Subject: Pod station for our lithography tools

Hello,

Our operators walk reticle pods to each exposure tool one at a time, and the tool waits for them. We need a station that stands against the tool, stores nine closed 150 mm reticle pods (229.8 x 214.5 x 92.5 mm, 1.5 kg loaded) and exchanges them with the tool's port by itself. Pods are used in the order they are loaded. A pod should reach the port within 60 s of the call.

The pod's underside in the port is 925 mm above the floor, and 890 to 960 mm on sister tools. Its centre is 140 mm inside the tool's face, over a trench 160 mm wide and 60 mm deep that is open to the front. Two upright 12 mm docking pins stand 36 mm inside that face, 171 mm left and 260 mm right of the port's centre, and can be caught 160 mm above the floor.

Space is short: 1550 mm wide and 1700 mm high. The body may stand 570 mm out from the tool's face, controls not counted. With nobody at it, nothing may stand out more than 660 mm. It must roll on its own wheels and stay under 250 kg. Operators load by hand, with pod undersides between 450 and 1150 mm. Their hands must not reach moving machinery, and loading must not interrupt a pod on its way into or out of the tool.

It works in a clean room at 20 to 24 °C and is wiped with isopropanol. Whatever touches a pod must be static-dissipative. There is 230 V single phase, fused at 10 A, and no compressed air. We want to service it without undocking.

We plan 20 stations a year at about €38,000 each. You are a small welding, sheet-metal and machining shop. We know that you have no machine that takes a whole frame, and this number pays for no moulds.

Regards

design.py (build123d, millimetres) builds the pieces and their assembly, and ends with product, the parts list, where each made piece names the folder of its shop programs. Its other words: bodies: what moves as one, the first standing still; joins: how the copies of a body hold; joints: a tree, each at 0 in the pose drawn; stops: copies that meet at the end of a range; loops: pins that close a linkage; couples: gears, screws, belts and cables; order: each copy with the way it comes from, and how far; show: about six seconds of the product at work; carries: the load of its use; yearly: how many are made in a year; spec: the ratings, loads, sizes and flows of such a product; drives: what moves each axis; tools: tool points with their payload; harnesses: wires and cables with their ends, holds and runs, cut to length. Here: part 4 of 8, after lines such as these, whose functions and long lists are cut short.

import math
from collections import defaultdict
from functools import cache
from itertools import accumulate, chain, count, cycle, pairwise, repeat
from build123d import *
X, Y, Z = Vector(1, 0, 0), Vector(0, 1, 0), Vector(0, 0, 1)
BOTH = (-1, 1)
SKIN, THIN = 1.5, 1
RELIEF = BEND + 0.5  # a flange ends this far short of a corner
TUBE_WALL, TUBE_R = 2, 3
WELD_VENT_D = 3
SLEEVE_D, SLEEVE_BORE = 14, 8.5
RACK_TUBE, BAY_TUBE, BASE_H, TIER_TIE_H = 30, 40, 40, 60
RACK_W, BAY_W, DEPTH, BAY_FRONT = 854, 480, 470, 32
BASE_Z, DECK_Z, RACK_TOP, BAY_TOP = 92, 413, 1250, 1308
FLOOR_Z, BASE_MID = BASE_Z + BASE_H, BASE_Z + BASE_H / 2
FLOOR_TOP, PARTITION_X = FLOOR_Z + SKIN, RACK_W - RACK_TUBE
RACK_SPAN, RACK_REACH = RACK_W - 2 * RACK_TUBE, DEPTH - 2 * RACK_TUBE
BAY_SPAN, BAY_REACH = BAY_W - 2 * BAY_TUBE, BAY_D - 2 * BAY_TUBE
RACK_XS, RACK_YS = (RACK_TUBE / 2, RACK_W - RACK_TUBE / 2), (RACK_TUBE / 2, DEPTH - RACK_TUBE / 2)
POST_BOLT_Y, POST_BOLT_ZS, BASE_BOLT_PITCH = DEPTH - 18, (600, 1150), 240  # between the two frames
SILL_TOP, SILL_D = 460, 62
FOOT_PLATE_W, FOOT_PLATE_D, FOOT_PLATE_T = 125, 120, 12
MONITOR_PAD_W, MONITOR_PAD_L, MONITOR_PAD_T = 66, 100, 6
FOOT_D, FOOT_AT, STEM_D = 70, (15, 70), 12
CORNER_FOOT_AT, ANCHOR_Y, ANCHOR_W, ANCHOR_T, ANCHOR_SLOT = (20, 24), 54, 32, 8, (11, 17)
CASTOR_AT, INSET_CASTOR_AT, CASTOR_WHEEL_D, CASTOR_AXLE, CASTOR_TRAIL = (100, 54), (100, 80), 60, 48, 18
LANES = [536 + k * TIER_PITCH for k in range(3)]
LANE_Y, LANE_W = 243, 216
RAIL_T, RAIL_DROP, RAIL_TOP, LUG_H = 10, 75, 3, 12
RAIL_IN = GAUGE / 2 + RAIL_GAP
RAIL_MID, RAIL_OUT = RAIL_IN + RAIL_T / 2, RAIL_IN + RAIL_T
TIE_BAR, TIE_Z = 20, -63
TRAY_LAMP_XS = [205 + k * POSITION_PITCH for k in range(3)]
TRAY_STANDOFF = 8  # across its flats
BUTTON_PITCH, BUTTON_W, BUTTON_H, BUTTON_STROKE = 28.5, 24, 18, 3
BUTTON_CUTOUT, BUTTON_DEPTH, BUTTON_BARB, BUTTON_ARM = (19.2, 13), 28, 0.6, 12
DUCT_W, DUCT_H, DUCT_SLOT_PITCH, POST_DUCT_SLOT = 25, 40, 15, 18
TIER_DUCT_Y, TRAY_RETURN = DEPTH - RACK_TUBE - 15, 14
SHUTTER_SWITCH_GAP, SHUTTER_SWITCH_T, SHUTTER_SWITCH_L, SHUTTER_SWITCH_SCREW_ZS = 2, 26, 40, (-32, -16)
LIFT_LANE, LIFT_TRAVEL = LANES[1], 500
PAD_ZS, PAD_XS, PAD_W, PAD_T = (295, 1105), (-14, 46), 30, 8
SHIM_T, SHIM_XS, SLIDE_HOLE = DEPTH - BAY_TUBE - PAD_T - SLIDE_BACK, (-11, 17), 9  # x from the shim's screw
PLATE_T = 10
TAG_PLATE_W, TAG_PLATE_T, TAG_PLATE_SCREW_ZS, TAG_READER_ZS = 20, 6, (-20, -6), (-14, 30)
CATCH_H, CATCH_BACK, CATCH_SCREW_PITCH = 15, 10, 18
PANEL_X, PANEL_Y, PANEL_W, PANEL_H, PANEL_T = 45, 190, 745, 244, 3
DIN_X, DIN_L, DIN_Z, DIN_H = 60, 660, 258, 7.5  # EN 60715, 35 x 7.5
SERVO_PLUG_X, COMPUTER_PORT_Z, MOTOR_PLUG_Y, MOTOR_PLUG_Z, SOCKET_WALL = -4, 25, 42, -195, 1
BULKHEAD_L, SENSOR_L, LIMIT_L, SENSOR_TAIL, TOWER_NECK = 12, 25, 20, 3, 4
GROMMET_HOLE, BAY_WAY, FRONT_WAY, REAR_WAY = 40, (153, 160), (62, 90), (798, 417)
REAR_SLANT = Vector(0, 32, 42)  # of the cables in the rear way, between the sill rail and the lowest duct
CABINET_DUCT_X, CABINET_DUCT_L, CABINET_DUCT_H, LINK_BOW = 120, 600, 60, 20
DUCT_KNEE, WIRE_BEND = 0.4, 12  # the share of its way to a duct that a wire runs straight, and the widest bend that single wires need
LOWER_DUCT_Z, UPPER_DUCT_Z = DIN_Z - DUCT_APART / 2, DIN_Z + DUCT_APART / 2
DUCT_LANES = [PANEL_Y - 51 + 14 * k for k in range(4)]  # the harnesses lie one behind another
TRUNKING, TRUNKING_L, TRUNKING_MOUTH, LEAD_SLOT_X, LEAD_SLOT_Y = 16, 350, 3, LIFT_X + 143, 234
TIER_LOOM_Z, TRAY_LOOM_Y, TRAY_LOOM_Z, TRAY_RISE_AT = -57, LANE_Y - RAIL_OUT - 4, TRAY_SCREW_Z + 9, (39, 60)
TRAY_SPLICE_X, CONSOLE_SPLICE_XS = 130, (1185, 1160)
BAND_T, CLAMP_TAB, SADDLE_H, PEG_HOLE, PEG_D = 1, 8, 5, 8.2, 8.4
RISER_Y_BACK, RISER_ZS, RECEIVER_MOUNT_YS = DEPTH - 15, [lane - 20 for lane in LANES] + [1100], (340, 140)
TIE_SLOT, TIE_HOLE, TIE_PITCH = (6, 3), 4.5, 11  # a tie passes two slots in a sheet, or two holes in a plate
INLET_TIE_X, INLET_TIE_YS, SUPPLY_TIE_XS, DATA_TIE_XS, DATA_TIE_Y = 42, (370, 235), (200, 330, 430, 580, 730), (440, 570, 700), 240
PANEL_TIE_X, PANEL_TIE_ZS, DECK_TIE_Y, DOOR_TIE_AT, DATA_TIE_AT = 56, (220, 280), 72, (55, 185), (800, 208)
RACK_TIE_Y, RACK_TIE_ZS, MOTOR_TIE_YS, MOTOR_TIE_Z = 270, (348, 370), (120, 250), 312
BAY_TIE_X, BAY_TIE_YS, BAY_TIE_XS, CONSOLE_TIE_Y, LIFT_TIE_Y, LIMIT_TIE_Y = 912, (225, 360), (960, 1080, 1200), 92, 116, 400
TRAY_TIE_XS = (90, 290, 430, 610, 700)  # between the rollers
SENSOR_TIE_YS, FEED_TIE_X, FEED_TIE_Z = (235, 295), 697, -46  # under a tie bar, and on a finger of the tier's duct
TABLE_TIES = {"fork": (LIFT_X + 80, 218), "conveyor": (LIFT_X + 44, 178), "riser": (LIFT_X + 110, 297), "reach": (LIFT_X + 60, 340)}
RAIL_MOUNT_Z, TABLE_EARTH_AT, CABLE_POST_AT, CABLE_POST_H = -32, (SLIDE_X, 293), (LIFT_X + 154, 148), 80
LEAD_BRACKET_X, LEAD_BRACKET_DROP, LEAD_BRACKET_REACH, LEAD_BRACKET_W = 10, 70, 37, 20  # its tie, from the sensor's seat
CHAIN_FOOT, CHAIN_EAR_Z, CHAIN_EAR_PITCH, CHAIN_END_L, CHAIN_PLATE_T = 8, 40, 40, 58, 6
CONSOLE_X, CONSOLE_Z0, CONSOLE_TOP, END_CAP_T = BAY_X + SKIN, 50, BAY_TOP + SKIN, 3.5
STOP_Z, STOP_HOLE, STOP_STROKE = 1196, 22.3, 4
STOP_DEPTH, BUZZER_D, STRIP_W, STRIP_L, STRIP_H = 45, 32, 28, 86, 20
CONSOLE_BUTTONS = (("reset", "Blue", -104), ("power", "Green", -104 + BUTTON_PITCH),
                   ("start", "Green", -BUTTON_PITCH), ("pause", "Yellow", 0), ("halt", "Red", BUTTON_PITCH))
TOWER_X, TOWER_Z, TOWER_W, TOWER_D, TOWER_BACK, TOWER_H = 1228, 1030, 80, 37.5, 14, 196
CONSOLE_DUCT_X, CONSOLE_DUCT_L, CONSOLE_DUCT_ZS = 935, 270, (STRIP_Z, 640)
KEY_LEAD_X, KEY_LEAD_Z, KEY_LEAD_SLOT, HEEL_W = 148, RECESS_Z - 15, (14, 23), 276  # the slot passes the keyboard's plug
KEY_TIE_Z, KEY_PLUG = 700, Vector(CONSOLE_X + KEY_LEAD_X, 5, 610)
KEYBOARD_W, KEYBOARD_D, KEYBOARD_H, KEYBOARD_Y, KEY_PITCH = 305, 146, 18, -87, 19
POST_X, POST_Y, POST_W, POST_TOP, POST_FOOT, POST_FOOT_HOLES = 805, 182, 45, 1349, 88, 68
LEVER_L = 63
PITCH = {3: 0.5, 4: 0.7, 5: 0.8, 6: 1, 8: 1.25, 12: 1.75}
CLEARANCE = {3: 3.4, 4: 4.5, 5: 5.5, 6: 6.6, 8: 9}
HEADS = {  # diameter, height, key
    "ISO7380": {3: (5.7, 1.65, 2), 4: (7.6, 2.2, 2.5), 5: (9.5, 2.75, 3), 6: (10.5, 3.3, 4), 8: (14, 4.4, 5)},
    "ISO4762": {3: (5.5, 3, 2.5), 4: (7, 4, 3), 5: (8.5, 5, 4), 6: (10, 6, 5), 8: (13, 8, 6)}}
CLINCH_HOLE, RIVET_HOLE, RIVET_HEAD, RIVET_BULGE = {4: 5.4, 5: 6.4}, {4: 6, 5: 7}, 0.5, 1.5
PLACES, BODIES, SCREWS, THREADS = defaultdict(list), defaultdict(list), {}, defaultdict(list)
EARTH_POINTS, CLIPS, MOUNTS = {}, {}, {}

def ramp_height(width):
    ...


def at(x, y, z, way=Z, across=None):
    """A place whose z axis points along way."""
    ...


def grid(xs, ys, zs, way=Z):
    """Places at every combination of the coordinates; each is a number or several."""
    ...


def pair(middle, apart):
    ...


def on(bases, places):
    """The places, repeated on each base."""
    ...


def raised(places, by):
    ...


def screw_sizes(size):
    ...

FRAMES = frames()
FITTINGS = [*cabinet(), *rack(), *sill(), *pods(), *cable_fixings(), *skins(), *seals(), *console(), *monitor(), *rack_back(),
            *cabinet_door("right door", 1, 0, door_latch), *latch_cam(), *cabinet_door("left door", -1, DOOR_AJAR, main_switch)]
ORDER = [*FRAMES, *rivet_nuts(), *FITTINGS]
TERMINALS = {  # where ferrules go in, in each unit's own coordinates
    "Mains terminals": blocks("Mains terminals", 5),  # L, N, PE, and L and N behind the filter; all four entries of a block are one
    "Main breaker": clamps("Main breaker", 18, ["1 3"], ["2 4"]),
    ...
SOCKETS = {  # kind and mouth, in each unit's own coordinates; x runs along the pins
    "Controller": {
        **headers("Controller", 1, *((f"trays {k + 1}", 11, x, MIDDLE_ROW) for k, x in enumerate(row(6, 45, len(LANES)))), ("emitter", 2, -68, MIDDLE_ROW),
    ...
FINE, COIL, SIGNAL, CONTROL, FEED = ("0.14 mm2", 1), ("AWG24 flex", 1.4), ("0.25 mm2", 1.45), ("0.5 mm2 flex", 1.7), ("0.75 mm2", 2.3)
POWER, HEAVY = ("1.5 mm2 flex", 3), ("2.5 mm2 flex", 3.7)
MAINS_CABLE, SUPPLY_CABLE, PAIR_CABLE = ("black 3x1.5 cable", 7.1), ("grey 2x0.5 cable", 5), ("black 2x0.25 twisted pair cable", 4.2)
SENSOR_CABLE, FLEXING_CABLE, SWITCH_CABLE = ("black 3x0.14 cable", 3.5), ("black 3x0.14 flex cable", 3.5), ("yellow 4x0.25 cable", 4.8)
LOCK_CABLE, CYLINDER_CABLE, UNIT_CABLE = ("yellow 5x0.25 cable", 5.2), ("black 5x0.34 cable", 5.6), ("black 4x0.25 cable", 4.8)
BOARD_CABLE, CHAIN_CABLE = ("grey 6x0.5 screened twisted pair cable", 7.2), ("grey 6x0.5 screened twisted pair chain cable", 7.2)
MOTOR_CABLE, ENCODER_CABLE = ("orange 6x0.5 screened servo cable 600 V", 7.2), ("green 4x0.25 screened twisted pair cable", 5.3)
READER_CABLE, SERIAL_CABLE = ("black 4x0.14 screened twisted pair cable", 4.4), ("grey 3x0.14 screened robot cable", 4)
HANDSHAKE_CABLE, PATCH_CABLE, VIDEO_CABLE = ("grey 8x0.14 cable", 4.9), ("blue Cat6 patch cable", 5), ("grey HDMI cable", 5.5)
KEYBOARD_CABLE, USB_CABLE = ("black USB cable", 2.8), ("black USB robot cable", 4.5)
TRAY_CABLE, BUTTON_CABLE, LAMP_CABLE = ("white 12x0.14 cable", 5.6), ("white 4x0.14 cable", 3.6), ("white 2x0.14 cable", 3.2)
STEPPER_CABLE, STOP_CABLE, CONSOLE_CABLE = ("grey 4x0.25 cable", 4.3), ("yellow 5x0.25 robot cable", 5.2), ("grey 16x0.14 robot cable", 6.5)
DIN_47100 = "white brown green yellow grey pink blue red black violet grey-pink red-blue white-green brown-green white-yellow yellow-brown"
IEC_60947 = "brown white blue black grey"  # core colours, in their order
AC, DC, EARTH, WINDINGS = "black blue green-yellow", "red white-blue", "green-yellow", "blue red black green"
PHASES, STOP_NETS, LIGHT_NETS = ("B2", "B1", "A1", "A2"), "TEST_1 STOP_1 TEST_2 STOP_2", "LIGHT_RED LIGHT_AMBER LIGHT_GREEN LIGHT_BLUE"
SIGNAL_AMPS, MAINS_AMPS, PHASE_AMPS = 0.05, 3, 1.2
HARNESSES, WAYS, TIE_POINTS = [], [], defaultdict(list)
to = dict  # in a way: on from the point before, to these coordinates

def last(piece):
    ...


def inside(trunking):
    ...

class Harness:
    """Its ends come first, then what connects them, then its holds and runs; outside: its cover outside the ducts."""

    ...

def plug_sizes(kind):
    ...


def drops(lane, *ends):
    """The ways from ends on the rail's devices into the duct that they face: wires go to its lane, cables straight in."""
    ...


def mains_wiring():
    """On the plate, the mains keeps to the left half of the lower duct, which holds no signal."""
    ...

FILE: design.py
def control_wiring():
    """24 V on the plate. The supply's 0 V is earthed at one point."""
    loom, lane = Harness("Plate supply", last("Servo drive screw")), DUCT_LANES[3]
    supply, breaker = loom.terminals("Power supply", "V+ V-1 V-2 V-3"), loom.terminals("Control breaker", "1 2 3 4 IN GND")
    first, second = (loom.terminals(f"{name} contactor", "5 21 A1 A2") for name in ("First", "Second"))
    blocks_ = loom.terminals("Signal terminals", "1a 1b 2a 2b 5a 7a 9a 14a")
    relay, drive = loom.plug("Safety relay-1", "outputs"), loom.plug("Servo drive-1", "control")
    loom.connect(HEAVY, (supply, "V+"), (breaker, "IN"), "+24V_MAIN", "red", 10)
    loom.connect(HEAVY, (supply, "V-1"), (blocks_, "1b"), "GND", "white-blue", 10)
    loom.connect(POWER, (supply, "V-2"), (breaker, "GND"), "GND", "white-blue")
    loom.connect(HEAVY, (supply, "V-3"), (blocks_, "14a"), "GND>PE", EARTH)
    loom.connect(FEED, breaker, (blocks_, "5a 1a 7a"), "+24V_PC +24V_CTL +24V_IO", "red", 2, 2, 2)
    loom.connect(FEED, (breaker, "4"), first, "+24V_CH4", "red", 4)
    loom.connect(FEED, second, (blocks_, "9a"), "+24V_MOT", "red", 4)
    loom.connect(CONTROL, relay, (first, "A1 A2 21"), "COIL_1 GND CHECK_OUT", "violet white-blue", 0.13, 0.13)
    loom.connect(CONTROL, (relay, "4 5 6"), (second, "A1 A2 21"), "COIL_2 GND CHECK_IN", "violet white-blue", 0.13, 0.13)
    loom.connect(CONTROL, (relay, "7 8 9"), (drive, "3 4 5"), "STO_1 GND STO_2", "violet white-blue")
    loom.connect(FEED, (blocks_, "2a 2b"), drive, "+24V_CTL GND", DC, 0.7, 0.7)
    loom.comb("Cabinet duct-1", lane, drops(lane, breaker, supply, first, second),
              [*drops(lane, relay, blocks_), [drive, drive + 7 * Z, to(x=DIN_X + DIN_L, y=lane, z=UPPER_DUCT_Z)]])

    loom = Harness("Plate control", last("Servo drive screw"))
    blocks_, relay = loom.terminals("Signal terminals", "1c 1d 7c 7d 9c 2c 2d 11c 11d"), loom.plug("Safety relay-1", "supply")
    controller, bus = loom.plug("Controller-1", "supply"), loom.plug("Controller-1", "bus")
    loom.connect(FEED, blocks_, controller, "+24V_CTL GND +24V_IO GND +24V_MOT", DC, 0.5, 0.5, 1.3, 1.7, 0.4)
    loom.connect(FEED, (blocks_, "2c 2d"), relay, "+24V_CTL GND", DC, 0.7, 0.7)
    loom.connect(CONTROL, (relay, "3 4"), (controller, "6 7"), "SAFE UNLOCK", "violet")
    loom.connect(PAIR_CABLE, bus, (blocks_, "11c 11d"), "BUS_A BUS_B")
    loom.comb("Lower duct-1", blocks_.Y, drops(blocks_.Y, relay, controller, bus), drops(blocks_.Y, blocks_))


def cabinet_wiring():
    loom, lane = Harness("Cabinet side", "@cabinet side 1"), DUCT_LANES[1]  # the loops let the side come off far enough to unplug it
    blocks_, fan, tool = loom.terminals("Signal terminals", "3a 3b 4a 4b"), loom.plug("Cabinet fan-1"), loom.plug("Tool socket-1", keyed="A-coded")
    supply, port = loom.plug("Computer-1", "supply"), loom.plug("Computer-1", "network")
    network, handshake = loom.plug("Controller-1", "network"), loom.plug("Controller-1", "handshake")
    loom.connect(PAIR_CABLE, blocks_, fan, "+24V_CTL GND", "brown white", 0.1, 0.1)
    loom.connect(SUPPLY_CABLE, (blocks_, "4a 4b"), supply, "+24V_PC GND", "brown white", 1.1, 1.1)
    loom.connect(PATCH_CABLE, network, port)
    loom.connect(HANDSHAKE_CABLE, handshake, tool, "+24V_IO GND REQUEST BUSY DONE TOOL_READY NEST_FREE NEST_FULL", DIN_47100, 0.2, 0.2)
    lower, = loom.ties("Electrical plate-1", grid(PANEL_TIE_X, PANEL_Y + PANEL_T, PANEL_TIE_ZS[0], Y), Z, supply, port)
    upper, = loom.ties("Electrical plate-1", grid(PANEL_TIE_X, PANEL_Y + PANEL_T, PANEL_TIE_ZS[1], Y), Z)
    both = loom.breakout(lower.X, supply.Y - 30, port.Z, Y)
    for end in (supply, port):
        loom.dress(end, to(x=both.X), both)
    loom.dress(both, to(x=lower.X, y=lower.Y), lower, upper)
    loom.dress(tool, tool + 60 * X, to(y=upper.Y + 12), upper + (2, 8, -50), upper)
    loom.dress(fan, fan + 70 * X, to(z=upper.Z - 50), upper + (2, 8, -50), upper)
    loom.comb("Cabinet duct-1", lane, [[upper, upper + 30 * Z, to(x=RACK_TUBE - 4, y=upper.Y + 14, z=UPPER_DUCT_Z), to(y=lane)]], drops(lane, network, handshake, blocks_))

    loom = Harness("Tool network", "@cabinet side 1")
    tool, port = loom.plug("Tool socket-2", keyed="X-coded"), loom.plug("Computer-1", "tool")
    loom.connect(PATCH_CABLE, tool, port)
    loom.dress(tool, tool + 40 * X, to(y=port.Y), to(x=port.X - 28), to(z=port.Z), port)

    loom = Harness("Drive command", last("Servo drive screw"))
    controller, drive = loom.plug("Controller-1", "drive"), loom.plug("Servo drive-1", "command")
    loom.connect(PATCH_CABLE, controller, drive)
    loom.dress(controller, controller - 40 * Y, drive - 30 * Y, drive)

    loom = Harness("Door switches", last("Deck screw"))
    relay, catches = loom.plug("Safety relay-1", "doors"), [loom.lead(f"Door catch-{k}", at(0, CATCH_BACK, -CATCH_H / 2, Y)) for k in (1, 2)]
    for catch, pins, name in zip(catches, ("1 2 3 4", "5 6 7 8"), ("LEFT", "RIGHT")):
        loom.connect(SWITCH_CABLE, catch, (relay, pins), f"TEST_1 {name}_1 TEST_2 {name}_2", IEC_60947)
    tie, = loom.ties("Rack deck-1", grid(relay.X, DECK_TIE_Y, DECK_Z, -Z), Y)
    for catch in catches:
        loom.dress(catch, catch + 18 * Y, tie - 20 * Y, tie)
    loom.dress(tie, to(y=relay.Y), relay)


def stepper_leads(loom, board, number, motor, conductor=COIL, colours=WINDINGS):
    """Two pairs from one of a board's drivers to a motor; gives both ends."""
    ends = loom.board(board, f"J{number + 3}"), loom.plug(motor)
    loom.connect(conductor, ends[0], (ends[1], "6 4 1 3"), " ".join(f"M{number}_{phase}" for phase in PHASES), colours, *4 * [PHASE_AMPS])
    return ends


def sensor_lead(loom, board, number, sensor, conductor=SENSOR_CABLE, pins="1 2 3"):
    ends = loom.board(board, f"J{number + 6}"), sensor
    loom.connect(conductor, ends[0], (sensor, pins), f"+24V SENSOR{number} GND", "brown black blue")
    return ends


def board_feed(loom, conductor, first, second, amps, fed=("+24V_IO>", "+24V_MOT>")):
    """Logic supply, motor supply and bus, a pair each. The screen's drain wire, which goes to an earth block in the cabinet, is left out"""
    logic, motors = amps
    loom.connect(conductor, first, second, f"{fed[0]}LOGIC_IN GND {fed[1]}MOTOR_IN GND BUS_A BUS_B", DIN_47100, logic, logic, motors, motors)


def tier_wiring(number, lane):
    loom, board, line = Harness(f"Tier {number + 1}", "Top post duct-1"), f"Stepper board-{number + 2}", to(y=TIER_DUCT_Y, z=lane + TIER_LOOM_Z)
    ways = {side: [] for side in BOTH}
    for k in range(3):
        copy = 3 * number + k + 1
        driver, motor = stepper_leads(loom, board, k + 1, f"Stepper case-{copy + 2}", STEPPER_CABLE, DIN_47100)
        port, sensor = sensor_lead(loom, board, k + 1, loom.lead(f"Pod sensor-{copy + 1}", at(0, 0, -TIE_BAR, -Z)))
        front, rear = loom.ties(f"Tie bar-{copy}", grid(sensor.X, SENSOR_TIE_YS, sensor.Z, -Z), Y, sensor)
        loom.dress(sensor, sensor - 16 * Z, to(y=sensor.Y + 25), front - 12 * Y, front, rear)
        side = 1 if motor.X > driver.X else -1
        ways[side] += [[driver, driver + 15 * Y, to(z=line["z"] + 10), line], [port, port + 12 * Y, line]]
        ways[-side] += [[motor, motor + 20 * X, line], [rear, rear + 8 * Y, to(y=LANE_Y + RAIL_IN - 6, z=rear.Z - 4), to(y=LANE_Y + RAIL_OUT + 8), line]]
    loom.comb(f"Tier duct-{number + 1}", TIER_DUCT_Y, ways[1], ways[-1])


def tier_feed():
    """One line from the cabinet through the three boards, with twin ferrules where it goes on; the top board and the lift's end the bus."""
    loom = Harness("Tier feed", "Top post duct-1")
    blocks_, plugs = loom.terminals("Signal terminals", "8a 8b 10a 10b 11a 11b"), [loom.board(f"Stepper board-{k}", "J1") for k in (2, 3, 4)]
    board_feed(loom, BOARD_CABLE, blocks_, plugs[0], (0.3, 4))
    for (first, second), amps in zip(pairwise(plugs), ((0.2, 4), (0.1, 2))):
        board_feed(loom, BOARD_CABLE, first, second, amps, ("", ""))
    ties = [loom.ties(f"Tier duct-{k}", grid(FEED_TIE_X, TIER_DUCT_Y + DUCT_W / 2, lane + FEED_TIE_Z, Y), X, plug)[0]
            for k, (lane, plug) in enumerate(zip(LANES, plugs), 1)]
    for plug, tie in zip(plugs, ties):
        loom.run(plug, to(y=tie.Y + 2), tie - 20 * X, tie)
    x, y = REAR_WAY[0] - 10, REAR_WAY[1]
    for lower, upper in pairwise(ties):
        loom.run(lower, to(x=x, y=RISER_Y_BACK), to(z=upper.Z), upper)
    wall, = loom.ties("Cabinet partition-1", grid(PARTITION_X, RACK_TIE_Y, RACK_TIE_ZS[0], -X), Y, blocks_)
    loom.run(ties[0], ties[0] + 35 * X, Vector(x, y, DECK_Z) + REAR_SLANT * 0.9, to(y=y - 50, z=wall.Z), wall + 25 * Y, wall,
             to(y=blocks_.Y), to(x=blocks_.X, z=UPPER_DUCT_Z), blocks_)


def riser_wiring():
    """Up the rack's right rear post: the gates, the light curtain's receiver and the monitor."""
    loom = Harness("Riser", last("Tilt nut"))
    outputs, inputs, blocks_ = loom.plug("Controller-1", "gates"), loom.plug("Controller-1", "receiver"), loom.terminals("Signal terminals", "6a 6b")
    gates, receiver = [loom.plug(f"Gate solenoid-{k}") for k in (1, 2, 3)], loom.plug("Curtain receiver-1")
    port, video, supply = loom.plug("Computer-1", "monitor"), loom.plug("Monitor case-1", "video"), loom.plug("Monitor case-1", "supply")
    for k, gate_ in enumerate(gates, 1):
        loom.connect(PAIR_CABLE, (outputs, f"{2 * k - 1} {2 * k}"), gate_, f"GATE_{k} GND", "brown white", 0.35, 0.35)
    loom.connect(UNIT_CABLE, inputs, receiver, "+24V_IO CURTAIN_1 GND CURTAIN_2", IEC_60947, 0.13, SIGNAL_AMPS, 0.13)
    loom.connect(SUPPLY_CABLE, blocks_, supply, "+24V_PC GND", "brown white", 0.85, 0.85)
    loom.connect(VIDEO_CABLE, port, video)
    ties = [loom.mounts(f"riser {k + 1}", *gates[k + 1:], receiver, video, supply)[0] for k in range(len(RISER_ZS))]
    way = Vector(REAR_WAY[0] + 4, REAR_WAY[1], DECK_Z)
    under = loom.breakout(*way - REAR_SLANT * 0.5, REAR_SLANT.normalized())
    wall, = loom.ties("Cabinet partition-1", grid(PARTITION_X, RACK_TIE_Y, RACK_TIE_ZS[1], -X), Y, outputs, inputs, blocks_)
    floor = loom.ties("Cabinet floor-1", grid(DATA_TIE_XS, port.Y, FLOOR_TOP), X, port)
    loom.comb("Cabinet duct-1", blocks_.Y, drops(blocks_.Y, outputs, inputs, blocks_), [[wall, to(y=blocks_.Y), to(x=DIN_X + DIN_L + 15, z=UPPER_DUCT_Z)]])
    loom.dress(under, way - REAR_SLANT, wall + 25 * Y, wall)
    loom.dress(under, way - REAR_SLANT, to(x=floor[-1].X + 45, y=port.Y, z=wall.Z - 30), to(z=floor[0].Z), *reversed(floor), floor[0] - 20 * X, port + 20 * X, port)
    forks = [loom.breakout(tie.X, tie.Y, gate_.Z - 18, Z) for tie, gate_ in zip(ties, gates)]
    bow = Vector(ties[0].X - 8, ties[0].Y, POST_BOLT_ZS[0])  # clear of the bolt's head
    loom.dress(under, to(x=ties[0].X, y=ties[0].Y, z=forks[0].Z - 12), *sorted([*forks, *ties, bow], key=lambda point: point.Z))
    for fork_, gate_ in zip(forks, gates):
        loom.dress(fork_, to(z=gate_.Z), to(y=TIER_DUCT_Y - 20), to(x=gate_.X, y=LANE_Y + RAIL_OUT + 10), gate_)
    (rear, front), away = loom.mounts("receiver", receiver), to(x=bow.X - 8, z=RACK_TOP - 45)
    loom.dress(ties[-1], away, rear + 50 * Y, rear, front, front - 15 * Y, receiver + 15 * Y, receiver)
    roof, arm = loom.clamp("Roof grommet-1", Pos(0, 0, SKIN / 2)), loom.clip("monitor")
    loom.dress(ties[-1], away, to(x=roof.X, y=roof.Y), roof)
    loom.hang(335, roof, roof + (-5, -25, 60), Vector(POST_X - LEVER_L - 25, POST_Y + 35, arm.Z - 25), arm + (-8, 35, 0), arm, cover="grey sleeve")  # round the lock lever
    loom.hang(155, arm, video)
    loom.hang(170, arm, supply)


def tray_wiring():
    """A white cable for each tier goes up the post ducts and round the ties. On the front rail it is spliced, under shrink sleeve, to a lead for each lamp and button."""
    loom = Harness("Trays", "Top post duct-1")
    plugs, feed, emitter = [loom.plug("Controller-1", f"trays {k}") for k in (1, 2, 3)], loom.plug("Controller-1", "emitter"), loom.plug("Curtain emitter-1")
    loom.connect(PAIR_CABLE, feed, (emitter, "1 3"), "+24V_IO GND", "brown blue", 0.13, 0.13)
    below = under = loom.breakout(*FRONT_WAY, DECK_Z - 15, Z)
    for number, (lane, plug) in enumerate(zip(LANES, plugs)):
        seat, nets, units = lane + TRAY_LOOM_Z, "+24V_IO GND", []
        splices = loom.splice(f"tier {number + 1} splices", Vector(TRAY_SPLICE_X, TRAY_LOOM_Y, seat), X)
        for k in range(3):
            position, pin = 3 * number + k + 1, 3 * k + 3
            lamp, button = (loom.plug(f"{piece} body-{3 * number + 3 - k}") for piece in ("Lamp", "Blue button"))
            loom.connect(LAMP_CABLE, (splices, f"{pin} 2"), lamp, f"FULL_{position} GND")
            loom.connect(BUTTON_CABLE, (splices, f"1 {pin + 1} {pin + 2} 2"), button, f"+24V_IO CALL_{position} CALLED_{position} GND")
            nets += f" FULL_{position} CALL_{position} CALLED_{position}"
            units += [lamp, button]
        loom.connect(TRAY_CABLE, plug, splices, nets, DIN_47100, 0.1, 0.1)
        ties = [loom.ties(f"Tier front rail-{number + 1}", grid(x, LANE_Y - RAIL_OUT, seat, -Y), X,
                          *([plug] if x < splices.X else [unit for unit in units if unit.X > x]))[0] for x in TRAY_TIE_XS]
        forks = [loom.breakout(x - 50, TRAY_LOOM_Y, seat, X) for x in TRAY_LAMP_XS]  # the tails reach a front that is held off
        loom.dress(*sorted([*ties, *forks, splices], key=lambda spot: spot.X))
        for k, unit in enumerate(units):
            loom.dress(forks[k // 2], to(x=unit.X), to(y=TRAY_LOOM_Y - 4, z=unit.Z), unit)
        tie_bottom = lane - RAIL_DROP - TIER_TIE_H
        way = ([below, below + 8 * Z, to(x=RACK_XS[0] + 4, z=below.Z + 45), to(z=tie_bottom - 45), to(x=TRAY_RISE_AT[0], z=tie_bottom - 20)] if number else
               [below, to(z=DECK_Z + 20), Vector(*TRAY_RISE_AT, SILL_TOP + 8)])
        onward = [Vector(*TRAY_RISE_AT, seat), ties[0] - 15 * X, ties[0]]
        if lane == LANES[-1]:
            loom.dress(*way, *onward)
        else:
            below = loom.breakout(*TRAY_RISE_AT, seat - 22, Z)
            loom.dress(*way, below)
            loom.dress(below, *onward)
    loom.run(emitter, to(x=under.X + 6, y=under.Y), under)
    loom.comb("Cabinet duct-1", feed.Y, [[under, to(z=UPPER_DUCT_Z), to(x=CABINET_DUCT_X - 20, y=feed.Y)]], drops(feed.Y, feed, *plugs))


def servo_wiring():
    """Motor and encoder cables pass the partition by a grommet of their own."""
    loom = Harness("Servo", MOUNTS["lift feed"][-1])
    output, feedback = (loom.plug("Servo drive-1", name, exit=list(X)) for name in ("motor", "encoder"))
    motor, encoder = loom.plug("Lift motor case-1", "power"), loom.plug("Lift motor case-1", "encoder")
    loom.connect(MOTOR_CABLE, output, (motor, "1 2 3 7 4 5"), "U V W PE BRAKE+ BRAKE-", "brown black grey green-yellow red white", 1.6, 1.6, 1.6, 0, 0.3, 0.3)
    loom.connect(ENCODER_CABLE, feedback, encoder, "ENC_5V ENC_0V ENC_D+ ENC_D-", DIN_47100, 0.15, 0.15)
    front, rear = loom.ties("Cabinet partition-1", grid(PARTITION_X, MOTOR_TIE_YS, MOTOR_TIE_Z, -X), Y)
    wall = loom.clamp("Motor grommet-1", Pos(0, 0, SKIN / 2))
    for end in (output, feedback):
        loom.run(end, end + 40 * X, front - 40 * Y, front)
    loom.run(front, rear, rear + 20 * Y, wall + (-60, -65, 0), to(y=wall.Y), wall)
    for end in (motor, encoder):
        loom.run(wall, wall + 30 * X, end - 20 * X, end)

def bay_wiring():
    """Guard lock, shutter, dock switch, the lift's limits and the bay's earth."""
    loom, lane = Harness("Bay", "@bay back 1"), DUCT_LANES[1]
    inputs = [loom.plug("Safety relay-1", name) for name in ("lock", "shutter", "dock")]
    lock, switch = loom.plug("Guard lock-1", exit=list(Y)), loom.lead("Shutter switch-1", at(TRUNKING / 2, 0, -SHUTTER_SWITCH_L, -Z))
    dock, cylinder, outputs = loom.plug("Dock switch-1", exit=list(-Z)), loom.plug("Shutter cylinder-1"), loom.plug("Controller-1", "shutter")
    drive, limits = loom.plug("Servo drive-1", "limits"), [loom.lead(f"Limit sensor-{k}", Pos(0, 0, LIMIT_L + SENSOR_TAIL)) for k in (3, 1, 2)]
    bar, stud = loom.terminals("Earth bar", "5"), loom.ring("bay")
    loom.connect(LOCK_CABLE, inputs[0], lock, "+24V_CTL LOCKED_1 GND LOCKED_2 LOCK", IEC_60947, 0.25, SIGNAL_AMPS, 0.25)
    for plug, unit, name in zip(inputs[1:], (switch, dock), ("SHUT", "DOCKED")):
        loom.connect(SWITCH_CABLE, plug, unit, f"+24V_CTL {name}_1 GND {name}_2", IEC_60947)
    loom.connect(CYLINDER_CABLE, outputs, cylinder, "+24V_MOT SHUTTER_UP GND SHUTTER_DOWN SHUTTER_RUN", IEC_60947, 0.4, SIGNAL_AMPS, 0.4)
    for pins, sensor, name in zip(("1 2 3", "4 5 6", "7 8 9"), limits, ("HOME", "BOTTOM", "TOP")):
        loom.connect(SENSOR_CABLE, (drive, pins), sensor, f"+24V_CTL {name} GND", "brown black blue")
    loom.connect(HEAVY, bar, stud, "PE", EARTH)
    before, behind = (loom.breakout(x, BAY_WAY[0] - 5, BAY_WAY[1] + 7, X) for x in pair(PARTITION_X, 56))
    loom.comb("Lower duct-1", lane, [[bar, to(y=lane), to(z=LOWER_DUCT_Z)], *drops(lane, *inputs, outputs)],
              [[before, before - 20 * X, to(x=DIN_X + DIN_L + 15, y=lane, z=LOWER_DUCT_Z)]])
    loom.dress(drive, drive - 15 * Z, to(y=before.Y, z=before.Z), before, behind)
    wall_front, wall_rear, post, corner, skin = (f"Trunking-{k}" for k in range(1, 6))
    top = loom.breakout(*inside(post) + (TRUNKING_L / 2 + 8) * Z, Z)
    loom.dress(behind, to(x=top.X), to(y=top.Y), top, duct=post)
    loom.dress(lock, lock + 32 * Y, top + 20 * Z, top)
    loom.dress(top, top + 20 * Z, to(x=switch.X, y=switch.Y, z=top.Z + 80), switch, duct=wall_front)
    first, = loom.ties("Bay floor-1", grid(BAY_TIE_X, BAY_TIE_YS[0], FLOOR_TOP), Y, stud, cylinder, dock, drive)
    second, = loom.ties("Bay floor-1", grid(BAY_TIE_X, BAY_TIE_YS[1], FLOOR_TOP), Y, cylinder, dock, drive)
    loom.dress(behind, to(x=first.X), first - 20 * Y, first, second)
    loom.dress(first, to(y=stud.Y), stud + (8, 0, 3), stud)
    (rear,), (rail,), duct = loom.mounts("shutter", cylinder, dock), loom.mounts("dock", dock), inside(wall_rear)
    loom.dress(second, to(y=rear.Y), to(x=rear.X), rear)
    loom.dress(rear, duct - (TRUNKING_L / 2 + 20) * Z, duct + (TRUNKING_L / 2 + 12) * Z, cylinder - 12 * Z, cylinder, duct=wall_rear)
    loom.dress(rear, to(z=rail.Z), to(x=RACK_W + BAY_TUBE + 15), rail - 50 * X, rail)
    loom.dress(rail, to(x=dock.X, y=inside(skin).Y), inside(skin) + (TRUNKING_L / 2 + 12) * Z, dock - 15 * Z, dock, duct=skin)
    floor, duct = loom.ties("Bay floor-1", grid(BAY_TIE_XS, LIMIT_TIE_Y, FLOOR_TOP), X, drive), inside(corner)
    (riser,), (upper,) = loom.mounts("limits 1", drive), loom.mounts("limits 2", limits[2])
    loom.dress(second, to(y=LIMIT_TIE_Y), *floor, floor[-1] + 40 * X, to(x=riser.X, y=riser.Y), riser)
    for sensor in limits[:2]:
        loom.dress(sensor, sensor + sensor.bend * X, to(y=riser.Y), riser)
    loom.dress(limits[2], limits[2] + 12.5 * X, to(y=upper.Y), upper + 20 * Z, upper)
    loom.dress(upper, duct, riser, duct=corner)


def lift_feed():
    """One chain cable and the table's earth wire lie free in the chain, and are clamped in both of its ends."""
    loom = Harness("Lift feed", MOUNTS["lift feed"][-1])
    blocks_, plug, screw = loom.terminals("Signal terminals", "8c 8d 10c 10d 12c 12d 13c"), loom.board("Stepper board-1", "J1"), loom.ring("lift")
    board_feed(loom, CHAIN_CABLE, blocks_, plug, (0.2, 2))
    loom.connect(POWER, (blocks_, "13c"), screw, "PE", EARTH)
    floor, post = loom.ties("Bay floor-1", grid(BAY_TIE_XS, LIFT_TIE_Y, FLOOR_TOP), X), loom.mounts("lift feed")
    fixed, moving = (loom.clamp(f"{name} chain end-1", at(0, 0, (CHAIN_EAR_Z + CHAIN_END_L) / 2, -Z)) for name in ("Fixed", "Moving"))
    stay, = loom.ties("Cable post-1", on(PLACES["Cable post"], [at(TRAY_STANDOFF / 2, 0, CABLE_POST_H - 12, X)]), Z, plug)
    loom.run(blocks_, to(z=LOWER_DUCT_Z), to(x=RACK_W, y=BAY_WAY[0] + 10), floor[0] - 20 * X, *floor, to(x=post[0].X), to(y=post[0].Y, z=floor[0].Z + 40), *post,
             post[-1] + 50 * Z, to(x=fixed.X, y=fixed.Y), fixed)
    loom.hang(652, fixed, moving, chain=True)
    loom.run(moving, to(z=stay.Z + 45), to(x=stay.X, y=stay.Y), stay, plug)
    loom.dress(moving, to(z=screw.Z + 8), screw + (12, 0, 4), screw)


def lift_wiring():
    """From the board's plugs down through the table's slot; two loops under the table follow the fork as it rises."""
    loom, board, under = Harness("Lift", "Doubling belt-1"), "Stepper board-1", LIFT_LANE - RAIL_DROP - PLATE_T
    ports, units = zip(
        stepper_leads(loom, board, 1, "Stepper case-1"), stepper_leads(loom, board, 3, "Stepper case-2"),
        sensor_lead(loom, board, 1, loom.lead("Pod sensor-1", at(0, 0, -TIE_BAR, -Z))), sensor_lead(loom, board, 2, loom.plug("Riser case-1", "switches"), pins="1 4 3"),
        *(sensor_lead(loom, board, k, loom.lead(f"{name} sensor-1", Pos(0, 0, SENSOR_L + SENSOR_TAIL)), FLEXING_CABLE) for k, name in ((3, "Home"), (4, "Reach"))),
        (loom.board(board, "J5"), loom.plug("Riser case-1", "motor")), (loom.board(board, "J3"), loom.lead("Tag reader-1", Pos(0, 0, TAG_READER_ZS[1] + SENSOR_TAIL))))
    conveyor, motor, pod_, switches, home, reach, riser, reader = units
    loom.connect(UNIT_CABLE, ports[-2], riser, " ".join(f"M2_{phase}" for phase in PHASES), IEC_60947, *4 * [PHASE_AMPS])
    loom.connect(READER_CABLE, ports[-1], reader, "+24V GND BUS_A BUS_B", "brown blue black white")
    slot = loom.breakout(LEAD_SLOT_X + 2, LEAD_SLOT_Y, under + PLATE_T + 8, Z)
    for port in ports:
        loom.run(port, port + (15 if port.bend < WIRE_BEND else 34) * Z, to(x=slot.X, y=slot.Y), slot)

    def table_tie(name, along, *ends):
        return loom.ties("Lift table-1", grid(*TABLE_TIES[name], under, -Z), along, *ends)[0]

    front, edge = table_tie("fork", X, motor, home, conveyor, reader), table_tie("conveyor", Y, conveyor, reader)
    middle, rear, (rail,) = table_tie("riser", X, riser, switches, reach), table_tie("reach", X, reach), loom.mounts("lift rail", conveyor, reader)
    legs = on(PLACES["Fork lead bracket"], [at(LEAD_BRACKET_X, LEAD_BRACKET_DROP, LEAD_BRACKET_REACH, -X)])
    (near,), (far,) = loom.ties("Fork lead bracket-1", legs[:1], Z, motor, home), loom.ties("Fork lead bracket-2", legs[1:], Z, reach)
    loom.run(slot, to(z=under - 14), front + 12 * X, front, to(x=edge.X), edge, edge - 12 * Y, to(y=rail.Y - 17, z=under - 20), rail - 12 * Z, rail)
    loom.dress(conveyor, conveyor + 14 * X, rail + 12 * Z, rail)
    loom.dress(reader, reader - 26 * Y, to(x=rail.X, z=reader.Z - 15), rail + 25 * Z, rail)
    loom.dress(pod_, pod_ - 20 * Z, to(x=slot.X, y=slot.Y), slot)
    loom.run(slot, to(z=under - 16), to(y=middle.Y, z=middle.Z), middle, middle - 15 * X, rear + 15 * X, rear)
    for end in (riser, switches):
        loom.run(end, end + 15 * X, middle - 12 * X, middle)
    loom.dress(motor, to(y=near.Y), near)
    for sensor, tie in ((home, near), (reach, far)):
        loom.run(sensor, to(x=tie.X - 9), tie + 15 * Z, tie)
    for side, tie, fixed in zip(BOTH, (near, far), (front, rear)):
        loom.hang(225, tie, tie + (12, -10, -45), fixed + (-85, side * 12, -45), fixed)


def console_wiring():
    """Wired and tested on the bench: every unit plugs into the terminals."""
    loom, (upper, lower) = Harness("Console buttons", last("Console screw")), CONSOLE_DUCT_ZS
    plug, numbers = loom.plug("Console terminals-1", "buttons"), defaultdict(lambda: count(1), Blue=count(len(PLACES["Blue button body"])))
    commons = [loom.splice(name, Vector(x, plug.Y, upper), X, "console") for name, x in zip(("24 V splice", "0 V splice"), CONSOLE_SPLICE_XS)]
    buttons = [loom.plug(f"{colour} button body-{next(numbers[colour])}") for _, colour, _ in CONSOLE_BUTTONS]
    for k, (button, (name, _, _)) in enumerate(zip(buttons, CONSOLE_BUTTONS)):
        loom.connect(FINE, (plug, f"{2 * k + 1} {2 * k + 2}"), (button, "2 3"), f"{name} {name}_LAMP".upper(), "grey violet")
    for splice, source, pin, net, colour in zip(commons, ("11", "12"), "14", ("+24V_IO", "GND"), DC.split()):
        loom.connect(FINE, (plug, source), splice, net, colour, 0.1)
        for button in buttons:
            loom.connect(FINE, splice, (button, pin), net, colour)
    loom.dress(plug, *commons)
    loom.comb("Console duct-1", plug.Y, [[end, end + 14 * Y, to(z=upper + 22), to(y=plug.Y), to(z=upper)] for end in buttons], [commons[1:]])

    loom = Harness("Stop button", last("Console screw"))
    plug, contacts = loom.plug("Console terminals-1", "stop"), loom.terminals("Stop button body", "11 12 21 22")
    loom.connect(CONTROL, plug, contacts, STOP_NETS, "yellow")
    loom.dress(contacts, contacts + 12 * Y, to(x=CONSOLE_X + 2 * BUTTON_PITCH, z=STOP_Z - 40), to(y=plug.Y, z=upper + 30), to(z=upper), plug)

    loom = Harness("Signal light", last("Console screw"))
    plug, light = loom.plug("Console terminals-1", "light"), loom.lead("Signal light-1", at(0, TOWER_NECK, TOWER_H / 2, Y))
    loom.connect(SIGNAL, plug, light, f"{LIGHT_NETS} GND", "red yellow green blue black", *4 * [SIGNAL_AMPS], 0.17)
    loom.dress(light, light + 20 * Y, to(x=light.X - 25), to(y=plug.Y, z=plug.Z), plug)

    loom = Harness("Reader and buzzer", last("Console screw"))
    plug, reader, buzzer = loom.plug("Console terminals-1", "lower"), loom.plug("Barcode reader-1"), loom.lead("Buzzer-1", at(0, -BUZZER_D / 2, 10, -Y))
    loom.connect(READER_CABLE, plug, reader, "+24V_IO READER_RX GND READER_TX", IEC_60947, 0.1, SIGNAL_AMPS, 0.1)
    loom.connect(SIGNAL, (plug, "5 6"), buzzer, "BUZZER GND", "red black")
    down = inside(last("Trunking"))
    both = loom.breakout(buzzer.X + 15, down.Y, lower, X)
    loom.dress(plug, down + (TRUNKING_L / 2 - 20) * Z, to(z=lower), both, duct=last("Trunking"))
    loom.dress(reader, reader + 14 * X, both - 14 * X, both)
    loom.dress(buzzer, to(y=down.Y, z=lower), both)

    loom = Harness("Keyboard", last("Shelf hinge screw"))  # its lead slides in the grommet as the shelf folds
    keys = loom.lead("Keyboard-1", at(KEY_LEAD_X, KEYBOARD_D / 2, 6, Y))
    plug = loom.inline("plug", "USB-A", KEY_PLUG, Z, "Console feed.keyboard", "console")
    loom.connect(KEYBOARD_CABLE, keys, plug)
    tie, = loom.mounts("keyboard")
    loom.hang(125, keys, to(y=tie.Y + 6, z=KEY_LEAD_Z - 5), tie + (0, 10, 45), tie)
    loom.dress(tie, tie - 10 * Z, plug + 10 * Z, plug)


def console_feed():
    """Four torsion cables and an earth wire in a braid: from a clip on the bay's sill it rises in a free bow to a clip on the console's post."""
    loom, lane, braid = Harness("Console feed", last("Console hinge screw")), DUCT_LANES[0], {"cover": "braid"}
    relay, controller, bar = loom.plug("Safety relay-1", "console"), loom.plug("Controller-1", "console"), loom.terminals("Earth bar", "6")
    serial, usb = loom.plug("Computer-1", "reader"), loom.plug("Computer-1", "keyboard")
    plug, stud = loom.plug("Console terminals-1", "feed", exit=list(-X)), loom.ring("console")
    socket = loom.inline("keyboard", "USB-A", KEY_PLUG, -Z, "Keyboard.plug", "console")
    buttons = [f"{name.upper()}{part}" for name, _, _ in CONSOLE_BUTTONS for part in ("", "_LAMP")]
    loom.connect(STOP_CABLE, relay, plug, f"{STOP_NETS} {buttons[0]}")
    loom.connect(CONSOLE_CABLE, controller, (plug, " ".join(map(str, range(6, 22)))), " ".join(["+24V_IO GND", *buttons[1:], LIGHT_NETS, "BUZZER"]), DIN_47100, 0.15, 0.4)
    loom.connect(SERIAL_CABLE, (serial, "2 3 5"), (plug, "23 24 25"), "READER_TX READER_RX GND")  # RS-232
    loom.connect(USB_CABLE, usb, socket)
    loom.connect(HEAVY, bar, stud, "PE", EARTH)
    wall = loom.breakout(PARTITION_X + 8, BAY_WAY[0] - 8, BAY_WAY[1] - 7, X)
    loom.comb("Lower duct-1", lane, [[bar, to(y=DUCT_LANES[2] - 3), to(z=LOWER_DUCT_Z), to(x=relay.X - 90), to(x=relay.X - 40, y=lane)], *drops(lane, relay, controller)],
              [[wall, wall - 50 * X, to(x=DIN_X + DIN_L + 15, y=lane, z=LOWER_DUCT_Z)]], all_ducted=True)
    data = loom.ties("Cabinet floor-1", grid(DATA_TIE_XS, DATA_TIE_Y, FLOOR_TOP), X, serial, usb)
    beside, = loom.ties("Cabinet floor-1", grid(*DATA_TIE_AT, FLOOR_TOP), Y, serial, usb)
    loom.run(wall, to(x=beside.X), beside - 15 * Y, beside, to(y=DATA_TIE_Y), *reversed(data))
    for end in (serial, usb):
        loom.run(data[0], data[0] - 20 * X, end + 20 * X, end)
    floor, sill_, door = loom.ties("Bay floor-1", grid(BAY_TIE_XS, CONSOLE_TIE_Y, FLOOR_TOP), X), loom.clip("console sill"), loom.clip("console post")
    post = loom.mounts("console", plug, stud)
    loom.run(wall, wall + 20 * X, floor[0] - 20 * X, *floor, to(x=sill_.X + 20), sill_ + sill_.out * 20, sill_, **braid)
    loom.hang(520, sill_, sill_ + (-55, -15, 30), to(x=sill_.X - 80, z=(sill_.Z + door.Z) / 2), door + (-10, -3, -50), door, **braid)
    loom.run(door, door + 40 * Z, post[0] - 40 * Z, *post, **braid)
    loom.run(post[-1], post[-1] + 30 * Z, plug + (-32, 0, -45), to(z=plug.Z), plug)
    loom.dress(post[-1], to(z=stud.Z), stud + (20, 3, 0), stud)
    loom.run(door, door + 15 * Z, socket - 12 * Z, socket)


def wiring():
    for part in (mains_wiring, control_wiring, cabinet_wiring, tier_feed, tray_wiring, riser_wiring, servo_wiring, bay_wiring,
                 lift_feed, lift_wiring, console_wiring, console_feed):
        part()
    for number, lane in enumerate(LANES):
        tier_wiring(number, lane)


wiring()

# ---------------------------------------------------------------- Features
# Each works on the part that is being built.

CUT = Mode.SUBTRACT
UP = (Align.CENTER, Align.CENTER, Align.MIN)


def span(size):
    """From and to: as given, or a length about 0."""
    return sorted(size) if isinstance(size, (list, tuple)) else pair(0, size)


def block(xs, ys, zs, mode=Mode.ADD):
    lows, highs = zip(span(xs), span(ys), span(zs))
    with Locations(lows):
        Box(*(high - low for low, high in zip(lows, highs)), align=Align.MIN, mode=mode)


def rods(d, zs, places=(Pos(),), mode=Mode.ADD):
    """A round boss along the z axis of each place."""
    low, high = span(zs)
    if places:
        with Locations(raised(places, low)):
            Cylinder(d / 2, high - low, align=UP, mode=mode)


def bores(d, zs, places=(Pos(),)):
    rods(d, zs, places, CUT)


def sketch_plane(axis, extent):
    """Where a feature along the axis starts, and its length. Its sketch is in y, z for X; in x, z for Y; in x, y for Z."""
    low, high = span(extent)
    return Plane.YZ.offset(low) if axis == X else Plane.XZ.offset(-high) if axis == Y else Plane.XY.offset(low), high - low


def pad(us, vs, radius, extent, axis=Z, mode=Mode.ADD, spots=((0, 0),)):
    """A rectangle with round corners, extruded."""
    (u0, u1), (v0, v1), (plane, length) = span(us), span(vs), sketch_plane(axis, extent)
    with BuildSketch(plane) as outline:
        with Locations([(u + (u0 + u1) / 2, v + (v0 + v1) / 2) for u, v in spots]):
            RectangleRounded(u1 - u0, v1 - v0, radius) if radius else Rectangle(u1 - u0, v1 - v0)
    extrude(outline.sketch, length, plane.z_dir, mode=mode)


def prism(corners, extent, axis=Z, mode=Mode.ADD):
    """An outline, extruded; a third number rounds that corner."""
    plane, length = sketch_plane(axis, extent)
    with BuildSketch(plane) as outline:
        Polygon(*(corner[:2] for corner in corners), align=None)
        for corner in corners:
            if len(corner) > 2:
                fillet(outline.vertices().sort_by_distance((*corner[:2], 0))[0], corner[2])
    extrude(outline.sketch, length, plane.z_dir, mode=mode)


def fold(path, extent, axis, thickness=SKIN):
    """Sheet bent along a path that is one of its faces; the metal lies to the path's left, and the inside radius is one thickness."""
    points = [Vector(*point) for point in path]
    lefts = [Z.cross((b - a).normalized()) for a, b in zip(points, points[1:])]
    face, back = [], []
    for point, before, after in zip(points, [None, *lefts], [*lefts, None]):
        if before is None or after is None:
            other, radii = point + (after if before is None else before) * thickness, [(), ()]
        else:
            other = point + (before + after) * (thickness / (1 + before.dot(after)))
            radii = [(2 * thickness,), (thickness,)][::1 if before.cross(after).Z > 0 else -1]
        face.append((point.X, point.Y, *radii[0]))
        back.insert(0, (other.X, other.Y, *radii[1]))
    prism(face + back, extent, axis)


def pan(xs, height, depth):
    """An upright tray of sheet: its face lies on y = 0, and four flanges point to +y."""
    (x0, x1), top = span(xs), height / 2
    fold([(depth, top), (0, top), (0, -top), (depth, -top)], (x0 + RELIEF, x1 - RELIEF), X)
    fold([(x0, depth), (x0, 0), (x1, 0), (x1, depth)], height - 2 * RELIEF, Z)


def turned(profile, mode=Mode.ADD):
    """A body of revolution about z, from (diameter, z) corners."""
    with BuildSketch(Plane.XZ) as half:
        Polygon(*((d / 2, z) for d, z in profile), align=None)
    revolve(half.sketch, Axis.Z, mode=mode)


def hexagon(flats, zs, mode=Mode.ADD):
    plane, length = sketch_plane(Z, zs)
    with BuildSketch(plane) as outline:
        RegularPolygon(flats / 2, 6, major_radius=False)
    extrude(outline.sketch, length, mode=mode)


def ramp(xs, y, top, width):
    """A lead-in along x, on the top edge of a face that lies at y and looks to +y."""
    prism([(y, top), (y - width, top), (y, top - ramp_height(width))], xs, X, CUT)


def seats(part, piece, other, zs):
    """The places, in the piece's own coordinates, of those copies of another piece whose axis runs through it within zs."""
    box, (low, high), found = part.part.bounding_box(), span(zs), {}
    for place in on([own.inverse() for own in PLACES[piece]], PLACES[other]):
        plane = Plane(place)
        along = (plane.origin + plane.z_dir * (low + (high - low) * k / 20) for k in range(1, 20))
        if any(all(a < v < b for a, v, b in zip(box.min, point, box.max)) for point in along):
            found[tuple(round(v, 2) for v in (*plane.origin, *plane.z_dir))] = place
    return list(found.values())


def holes_for(part, piece, other, d, zs):
    bores(d, zs, seats(part, piece, other, zs))


def button_cutouts(part, piece):
    bodies = [name for name in PLACES if name.endswith(("button body", "Lamp body")) and name != "Stop button body"]
    with Locations([place for body in bodies for place in seats(part, piece, body, (-SKIN, 0))]):
        Box(*BUTTON_CUTOUT, 2 * SKIN, mode=CUT)


def threads_for(part, piece, other, d, pitch, zs):
    for place in seats(part, piece, other, zs):
        bores(d, zs, [place])
        thread(piece, False, d, pitch, zs, place)


def clear_holes(part, piece, *names, sunk=False):
    """Clearance holes for the screws of these names; sunk: with counterbores."""
    for name in names:
        standard, d, length = screw_sizes(SCREWS[name])
        places = seats(part, piece, name, (-length, 0))
        bores(CLEARANCE[d], (-length, 0), places)
        if sunk:
            bores(HEADS[standard][d][0] + 1, (0, 3 * d), places)


def tapped_holes(part, piece, *names, take_up=0):
    """Tapped two pitches past each screw's tip and its take-up, and drilled three more, or right through where less than 2 would be left."""
    for name in names:
        _, d, length = screw_sizes(SCREWS[name])
        box, tapped, drilled = part.part.bounding_box(), length + take_up + 2 * PITCH[d], length + take_up + 5 * PITCH[d]
        blind, through = [], []
        for place in seats(part, piece, name, (-length, 0)):
            floor = (place * Pos(0, 0, -drilled - 2)).position
            (blind if all(a < v < b for a, v, b in zip(box.min, floor, box.max)) else through).append(place)
            plane = Plane(place)
            faces = {round(plane.to_local_coords(point).Z, 3) for point, _ in part.part.find_intersection_points(Axis(plane.origin, plane.z_dir))}
            wall = sorted((z for z in faces if z <= 0), reverse=True)
            if len(wall) > 1:
                thread(piece, False, d, PITCH[d], (wall[0], max(-tapped, wall[1])), place)
        bores(d, (-tapped, 0), blind)
        bores(round(d - PITCH[d], 1), (-drilled, 0), blind)
        bores(d, (-drilled - 2, 0), through)


def sockets(piece):
    """A bought unit's sockets and the entries of its terminals."""
    bores(4, (-8, 0), list(TERMINALS.get(piece, {}).values()))
    for kind, place in SOCKETS.get(piece, {}).values():
        *across, depth, _ = plug_sizes(kind)
        if len(across) == 1:
            rods(across[0], (-depth - SOCKET_WALL, 0), [place])
            bores(across[0] - 3, (-depth, 0), [place])
            rods(across[0] - 6, (-depth, -1), [place])  # insert
            continue
        pitch, ends, thickness = across
        width = ends + (pitch and pitch * int(kind.split()[-1]))
        with Locations(place * Rot(180, 0, 0)):
            Box(width + 2 * SOCKET_WALL, thickness + 2 * SOCKET_WALL, depth + 2 * SOCKET_WALL, align=UP)
            Box(width, thickness, depth, align=UP, mode=CUT)


def tie_slots(piece):
    with Locations(on(TIE_POINTS[piece], grid(0, pair(0, TIE_PITCH), 0))):
        Box(*TIE_SLOT, 2 * PANEL_T, mode=CUT)


def tie_holes(places, thickness):
    bores(TIE_HOLE, (-thickness, 0), on(places, grid(0, pair(0, TIE_PITCH), 0)))


def wall_crossings(piece, y, height):
    """Where, along any copy of a duct, a harness passes the wall that lies at y."""
    xs = []
    for plane in map(Plane, PLACES[piece]):
        for way in WAYS:
            for (a, before), (b, after) in pairwise((point, (point - plane.origin).dot(plane.y_dir) - y) for point in way):
                if before * after < 0 and 0 < (crossing := plane.to_local_coords(a + (b - a) * before / (before - after))).Z < height:
                    xs.append(crossing.X)
    return xs


def thread(piece, male, d, pitch, zs, place=Pos()):
    """Notes a thread, which is drawn plain."""
    start, end = ((place * Pos(0, 0, z)).position for z in zs)
    THREADS[piece].append({"male": male, "d": d, "pitch": pitch, "from": list(start), "to": list(end)})


# ---------------------------------------------------------------- Frames

# These screws hold covers and light fittings, or what rests on the frame; they are tapped into the tubes' wall, 2.5 pitches or more.
FRAME_SCREWS = ("Cabinet floor screw", "Partition screw", "Door catch screw", "Deck screw", "Curtain screw", "Sill screw", "Bay floor screw",
                "Tier screw", "Rack side screw", "Side catch screw", "Rack back screw", "Rack roof screw", "Bay side screw", "Bay back screw",
                "Bay roof screw", "Cable clamp screw", "Gate screw", "Bay wall screw")
RACK_POST = (RACK_TUBE, RACK_TUBE, RACK_TOP - BASE_Z - 2)  # width, height and length of a tube
RACK_RAIL, RACK_BASE_RAIL = (RACK_TUBE, RACK_TUBE, RACK_SPAN), (RACK_TUBE, BASE_H, RACK_SPAN)
RACK_TIE, RACK_BASE_TIE, TIER_TIE = ((RACK_TUBE, height, RACK_REACH) for height in (RACK_TUBE, BASE_H, TIER_TIE_H))
BAY_POST, BAY_RAIL, BAY_TIE = ((BAY_TUBE, BAY_TUBE, length) for length in (BAY_TOP - BASE_Z, BAY_SPAN, BAY_REACH))


def tube(piece, width, height, length):
    """A frame member, with the holes of all that is fastened to it."""
    with BuildPart() as part:
        with BuildSketch():
            RectangleRounded(width, height, TUBE_R)
            RectangleRounded(width - 2 * TUBE_WALL, height - 2 * TUBE_WALL, TUBE_R - TUBE_WALL, mode=CUT)
        extrude(amount=length)
        tapped_holes(part, piece, *FRAME_SCREWS)
        clear_holes(part, piece, "Frame bolt")
        holes_for(part, piece, "Tie mount", PEG_HOLE, (-2 * TUBE_WALL, 0))
        for nut, hole in zip(("Small rivet nut", "Rivet nut"), RIVET_HOLE.values()):
            if places := seats(part, piece, nut, (-TUBE_WALL, 0)):
                with Locations(places):
                    CounterSinkHole(hole / 2, hole / 2 + RIVET_HEAD, TUBE_WALL + 1, 90)
        for sleeve in ("Rack sleeve", "Bay sleeve"):
            holes_for(part, piece, sleeve, SLEEVE_D + 0.5, (-2 * TUBE_WALL, 0))
        for foot in ("Levelling foot", "Anchor foot"):
            holes_for(part, piece, foot, 14, (BASE_Z - 1, BASE_MID))
    return part.part


def make_rack_left_front_post():
    return tube("Rack left front post", *RACK_POST)


def make_rack_left_rear_post():
    return tube("Rack left rear post", *RACK_POST)


def make_rack_right_front_post():
    return tube("Rack right front post", *RACK_POST)


def make_rack_right_rear_post():
    return tube("Rack right rear post", *RACK_POST)


def make_rack_front_base_rail():
    return tube("Rack front base rail", *RACK_BASE_RAIL)


def make_rack_front_sill_rail():
    return tube("Rack front sill rail", *RACK_RAIL)


def make_rack_front_top_rail():
    return tube("Rack front top rail", *RACK_RAIL)


def make_rack_rear_base_rail():
    return tube("Rack rear base rail", *RACK_BASE_RAIL)


def make_rack_rear_sill_rail():
    return tube("Rack rear sill rail", *RACK_RAIL)


def make_rack_rear_top_rail():
    return tube("Rack rear top rail", *RACK_RAIL)


def make_rack_left_base_tie():
    return tube("Rack left base tie", *RACK_BASE_TIE)


def make_rack_left_top_tie():
    return tube("Rack left top tie", *RACK_TIE)


def make_rack_right_base_tie():
    return tube("Rack right base tie", *RACK_BASE_TIE)


def make_rack_right_top_tie():
    return tube("Rack right top tie", *RACK_TIE)


def make_bay_left_front_post():
    return tube("Bay left front post", *BAY_POST)


def make_bay_left_rear_post():
    return tube("Bay left rear post", *BAY_POST)


def make_bay_right_front_post():
    return tube("Bay right front post", *BAY_POST)


def make_bay_right_rear_post():
    return tube("Bay right rear post", *BAY_POST)


def make_bay_front_base_rail():
    return tube("Bay front base rail", *BAY_RAIL)


def make_bay_front_top_rail():
    return tube("Bay front top rail", *BAY_RAIL)


def make_bay_rear_base_rail():
    return tube("Bay rear base rail", *BAY_RAIL)


def make_bay_rear_top_rail():
    return tube("Bay rear top rail", *BAY_RAIL)


def make_bay_left_base_tie():
    return tube("Bay left base tie", *BAY_TIE)


def make_bay_left_top_tie():
    return tube("Bay left top tie", *BAY_TIE)


def make_bay_right_base_tie():
    return tube("Bay right base tie", *BAY_TIE)


def make_bay_right_top_tie():
    return tube("Bay right top tie", *BAY_TIE)


def make_tier_tie():
    return tube("Tier tie", *TIER_TIE)


def vented_tube(piece, width, height, length):
    """Both ends are welded shut, so it is vented underneath."""
    with BuildPart() as part:
        add(tube(piece, width, height, length))
        bores(WELD_VENT_D, (0, height), [at(0, 0, length / 2, -Y)])
    return part.part


def make_rack_floor_rail():
    return vented_tube("Rack floor rail", *RACK_RAIL)


def make_bay_cross_rail():
    return vented_tube("Bay cross rail", *BAY_RAIL)


def bolt_sleeve(tube_width):
    """It passes through one wall of a tube and bears on the other, so that a bolt can't crush the tube."""
    with BuildPart() as part:
        rods(SLEEVE_D, (TUBE_WALL - tube_width, 0))
        chamfer(part.edges().filter_by(GeomType.CIRCLE), 0.5)
        bores(SLEEVE_BORE, (-tube_width, 0))
    return part.part


def make_rack_sleeve():
    return bolt_sleeve(RACK_TUBE)


def make_bay_sleeve():
    return bolt_sleeve(BAY_TUBE)


def make_monitor_pad():
    with BuildPart() as part:
        block((-MONITOR_PAD_W, 0), MONITOR_PAD_L, (-MONITOR_PAD_T, 0))
        tapped_holes(part, "Monitor pad", "Monitor foot screw")
    return part.part


def make_slide_pad():
    with BuildPart() as part:
        block(PAD_XS, PAD_W, (0, PAD_T))
        tapped_holes(part, "Slide pad", "Slide screw")
    return part.part


def make_slide_shim():
    """Drawn as peeled for a true frame; it takes up 1 either way."""
    with BuildPart() as part:
        pad(SHIM_XS, PAD_W, 2, (0, SHIM_T))
        bores(CLEARANCE[6], (0, SHIM_T))
    return part.part


def make_foot_plate():
    with BuildPart() as part:
        pad((4, FOOT_PLATE_W), (8, FOOT_PLATE_D), 5, (0, FOOT_PLATE_T))
        for spot in (FOOT_AT, CORNER_FOOT_AT, CASTOR_AT, INSET_CASTOR_AT):
            bores(STEM_D, (0, FOOT_PLATE_T), [Pos(*spot)])
            thread("Foot plate", False, STEM_D, PITCH[STEM_D], (0, FOOT_PLATE_T), Pos(*spot))
    return part.part
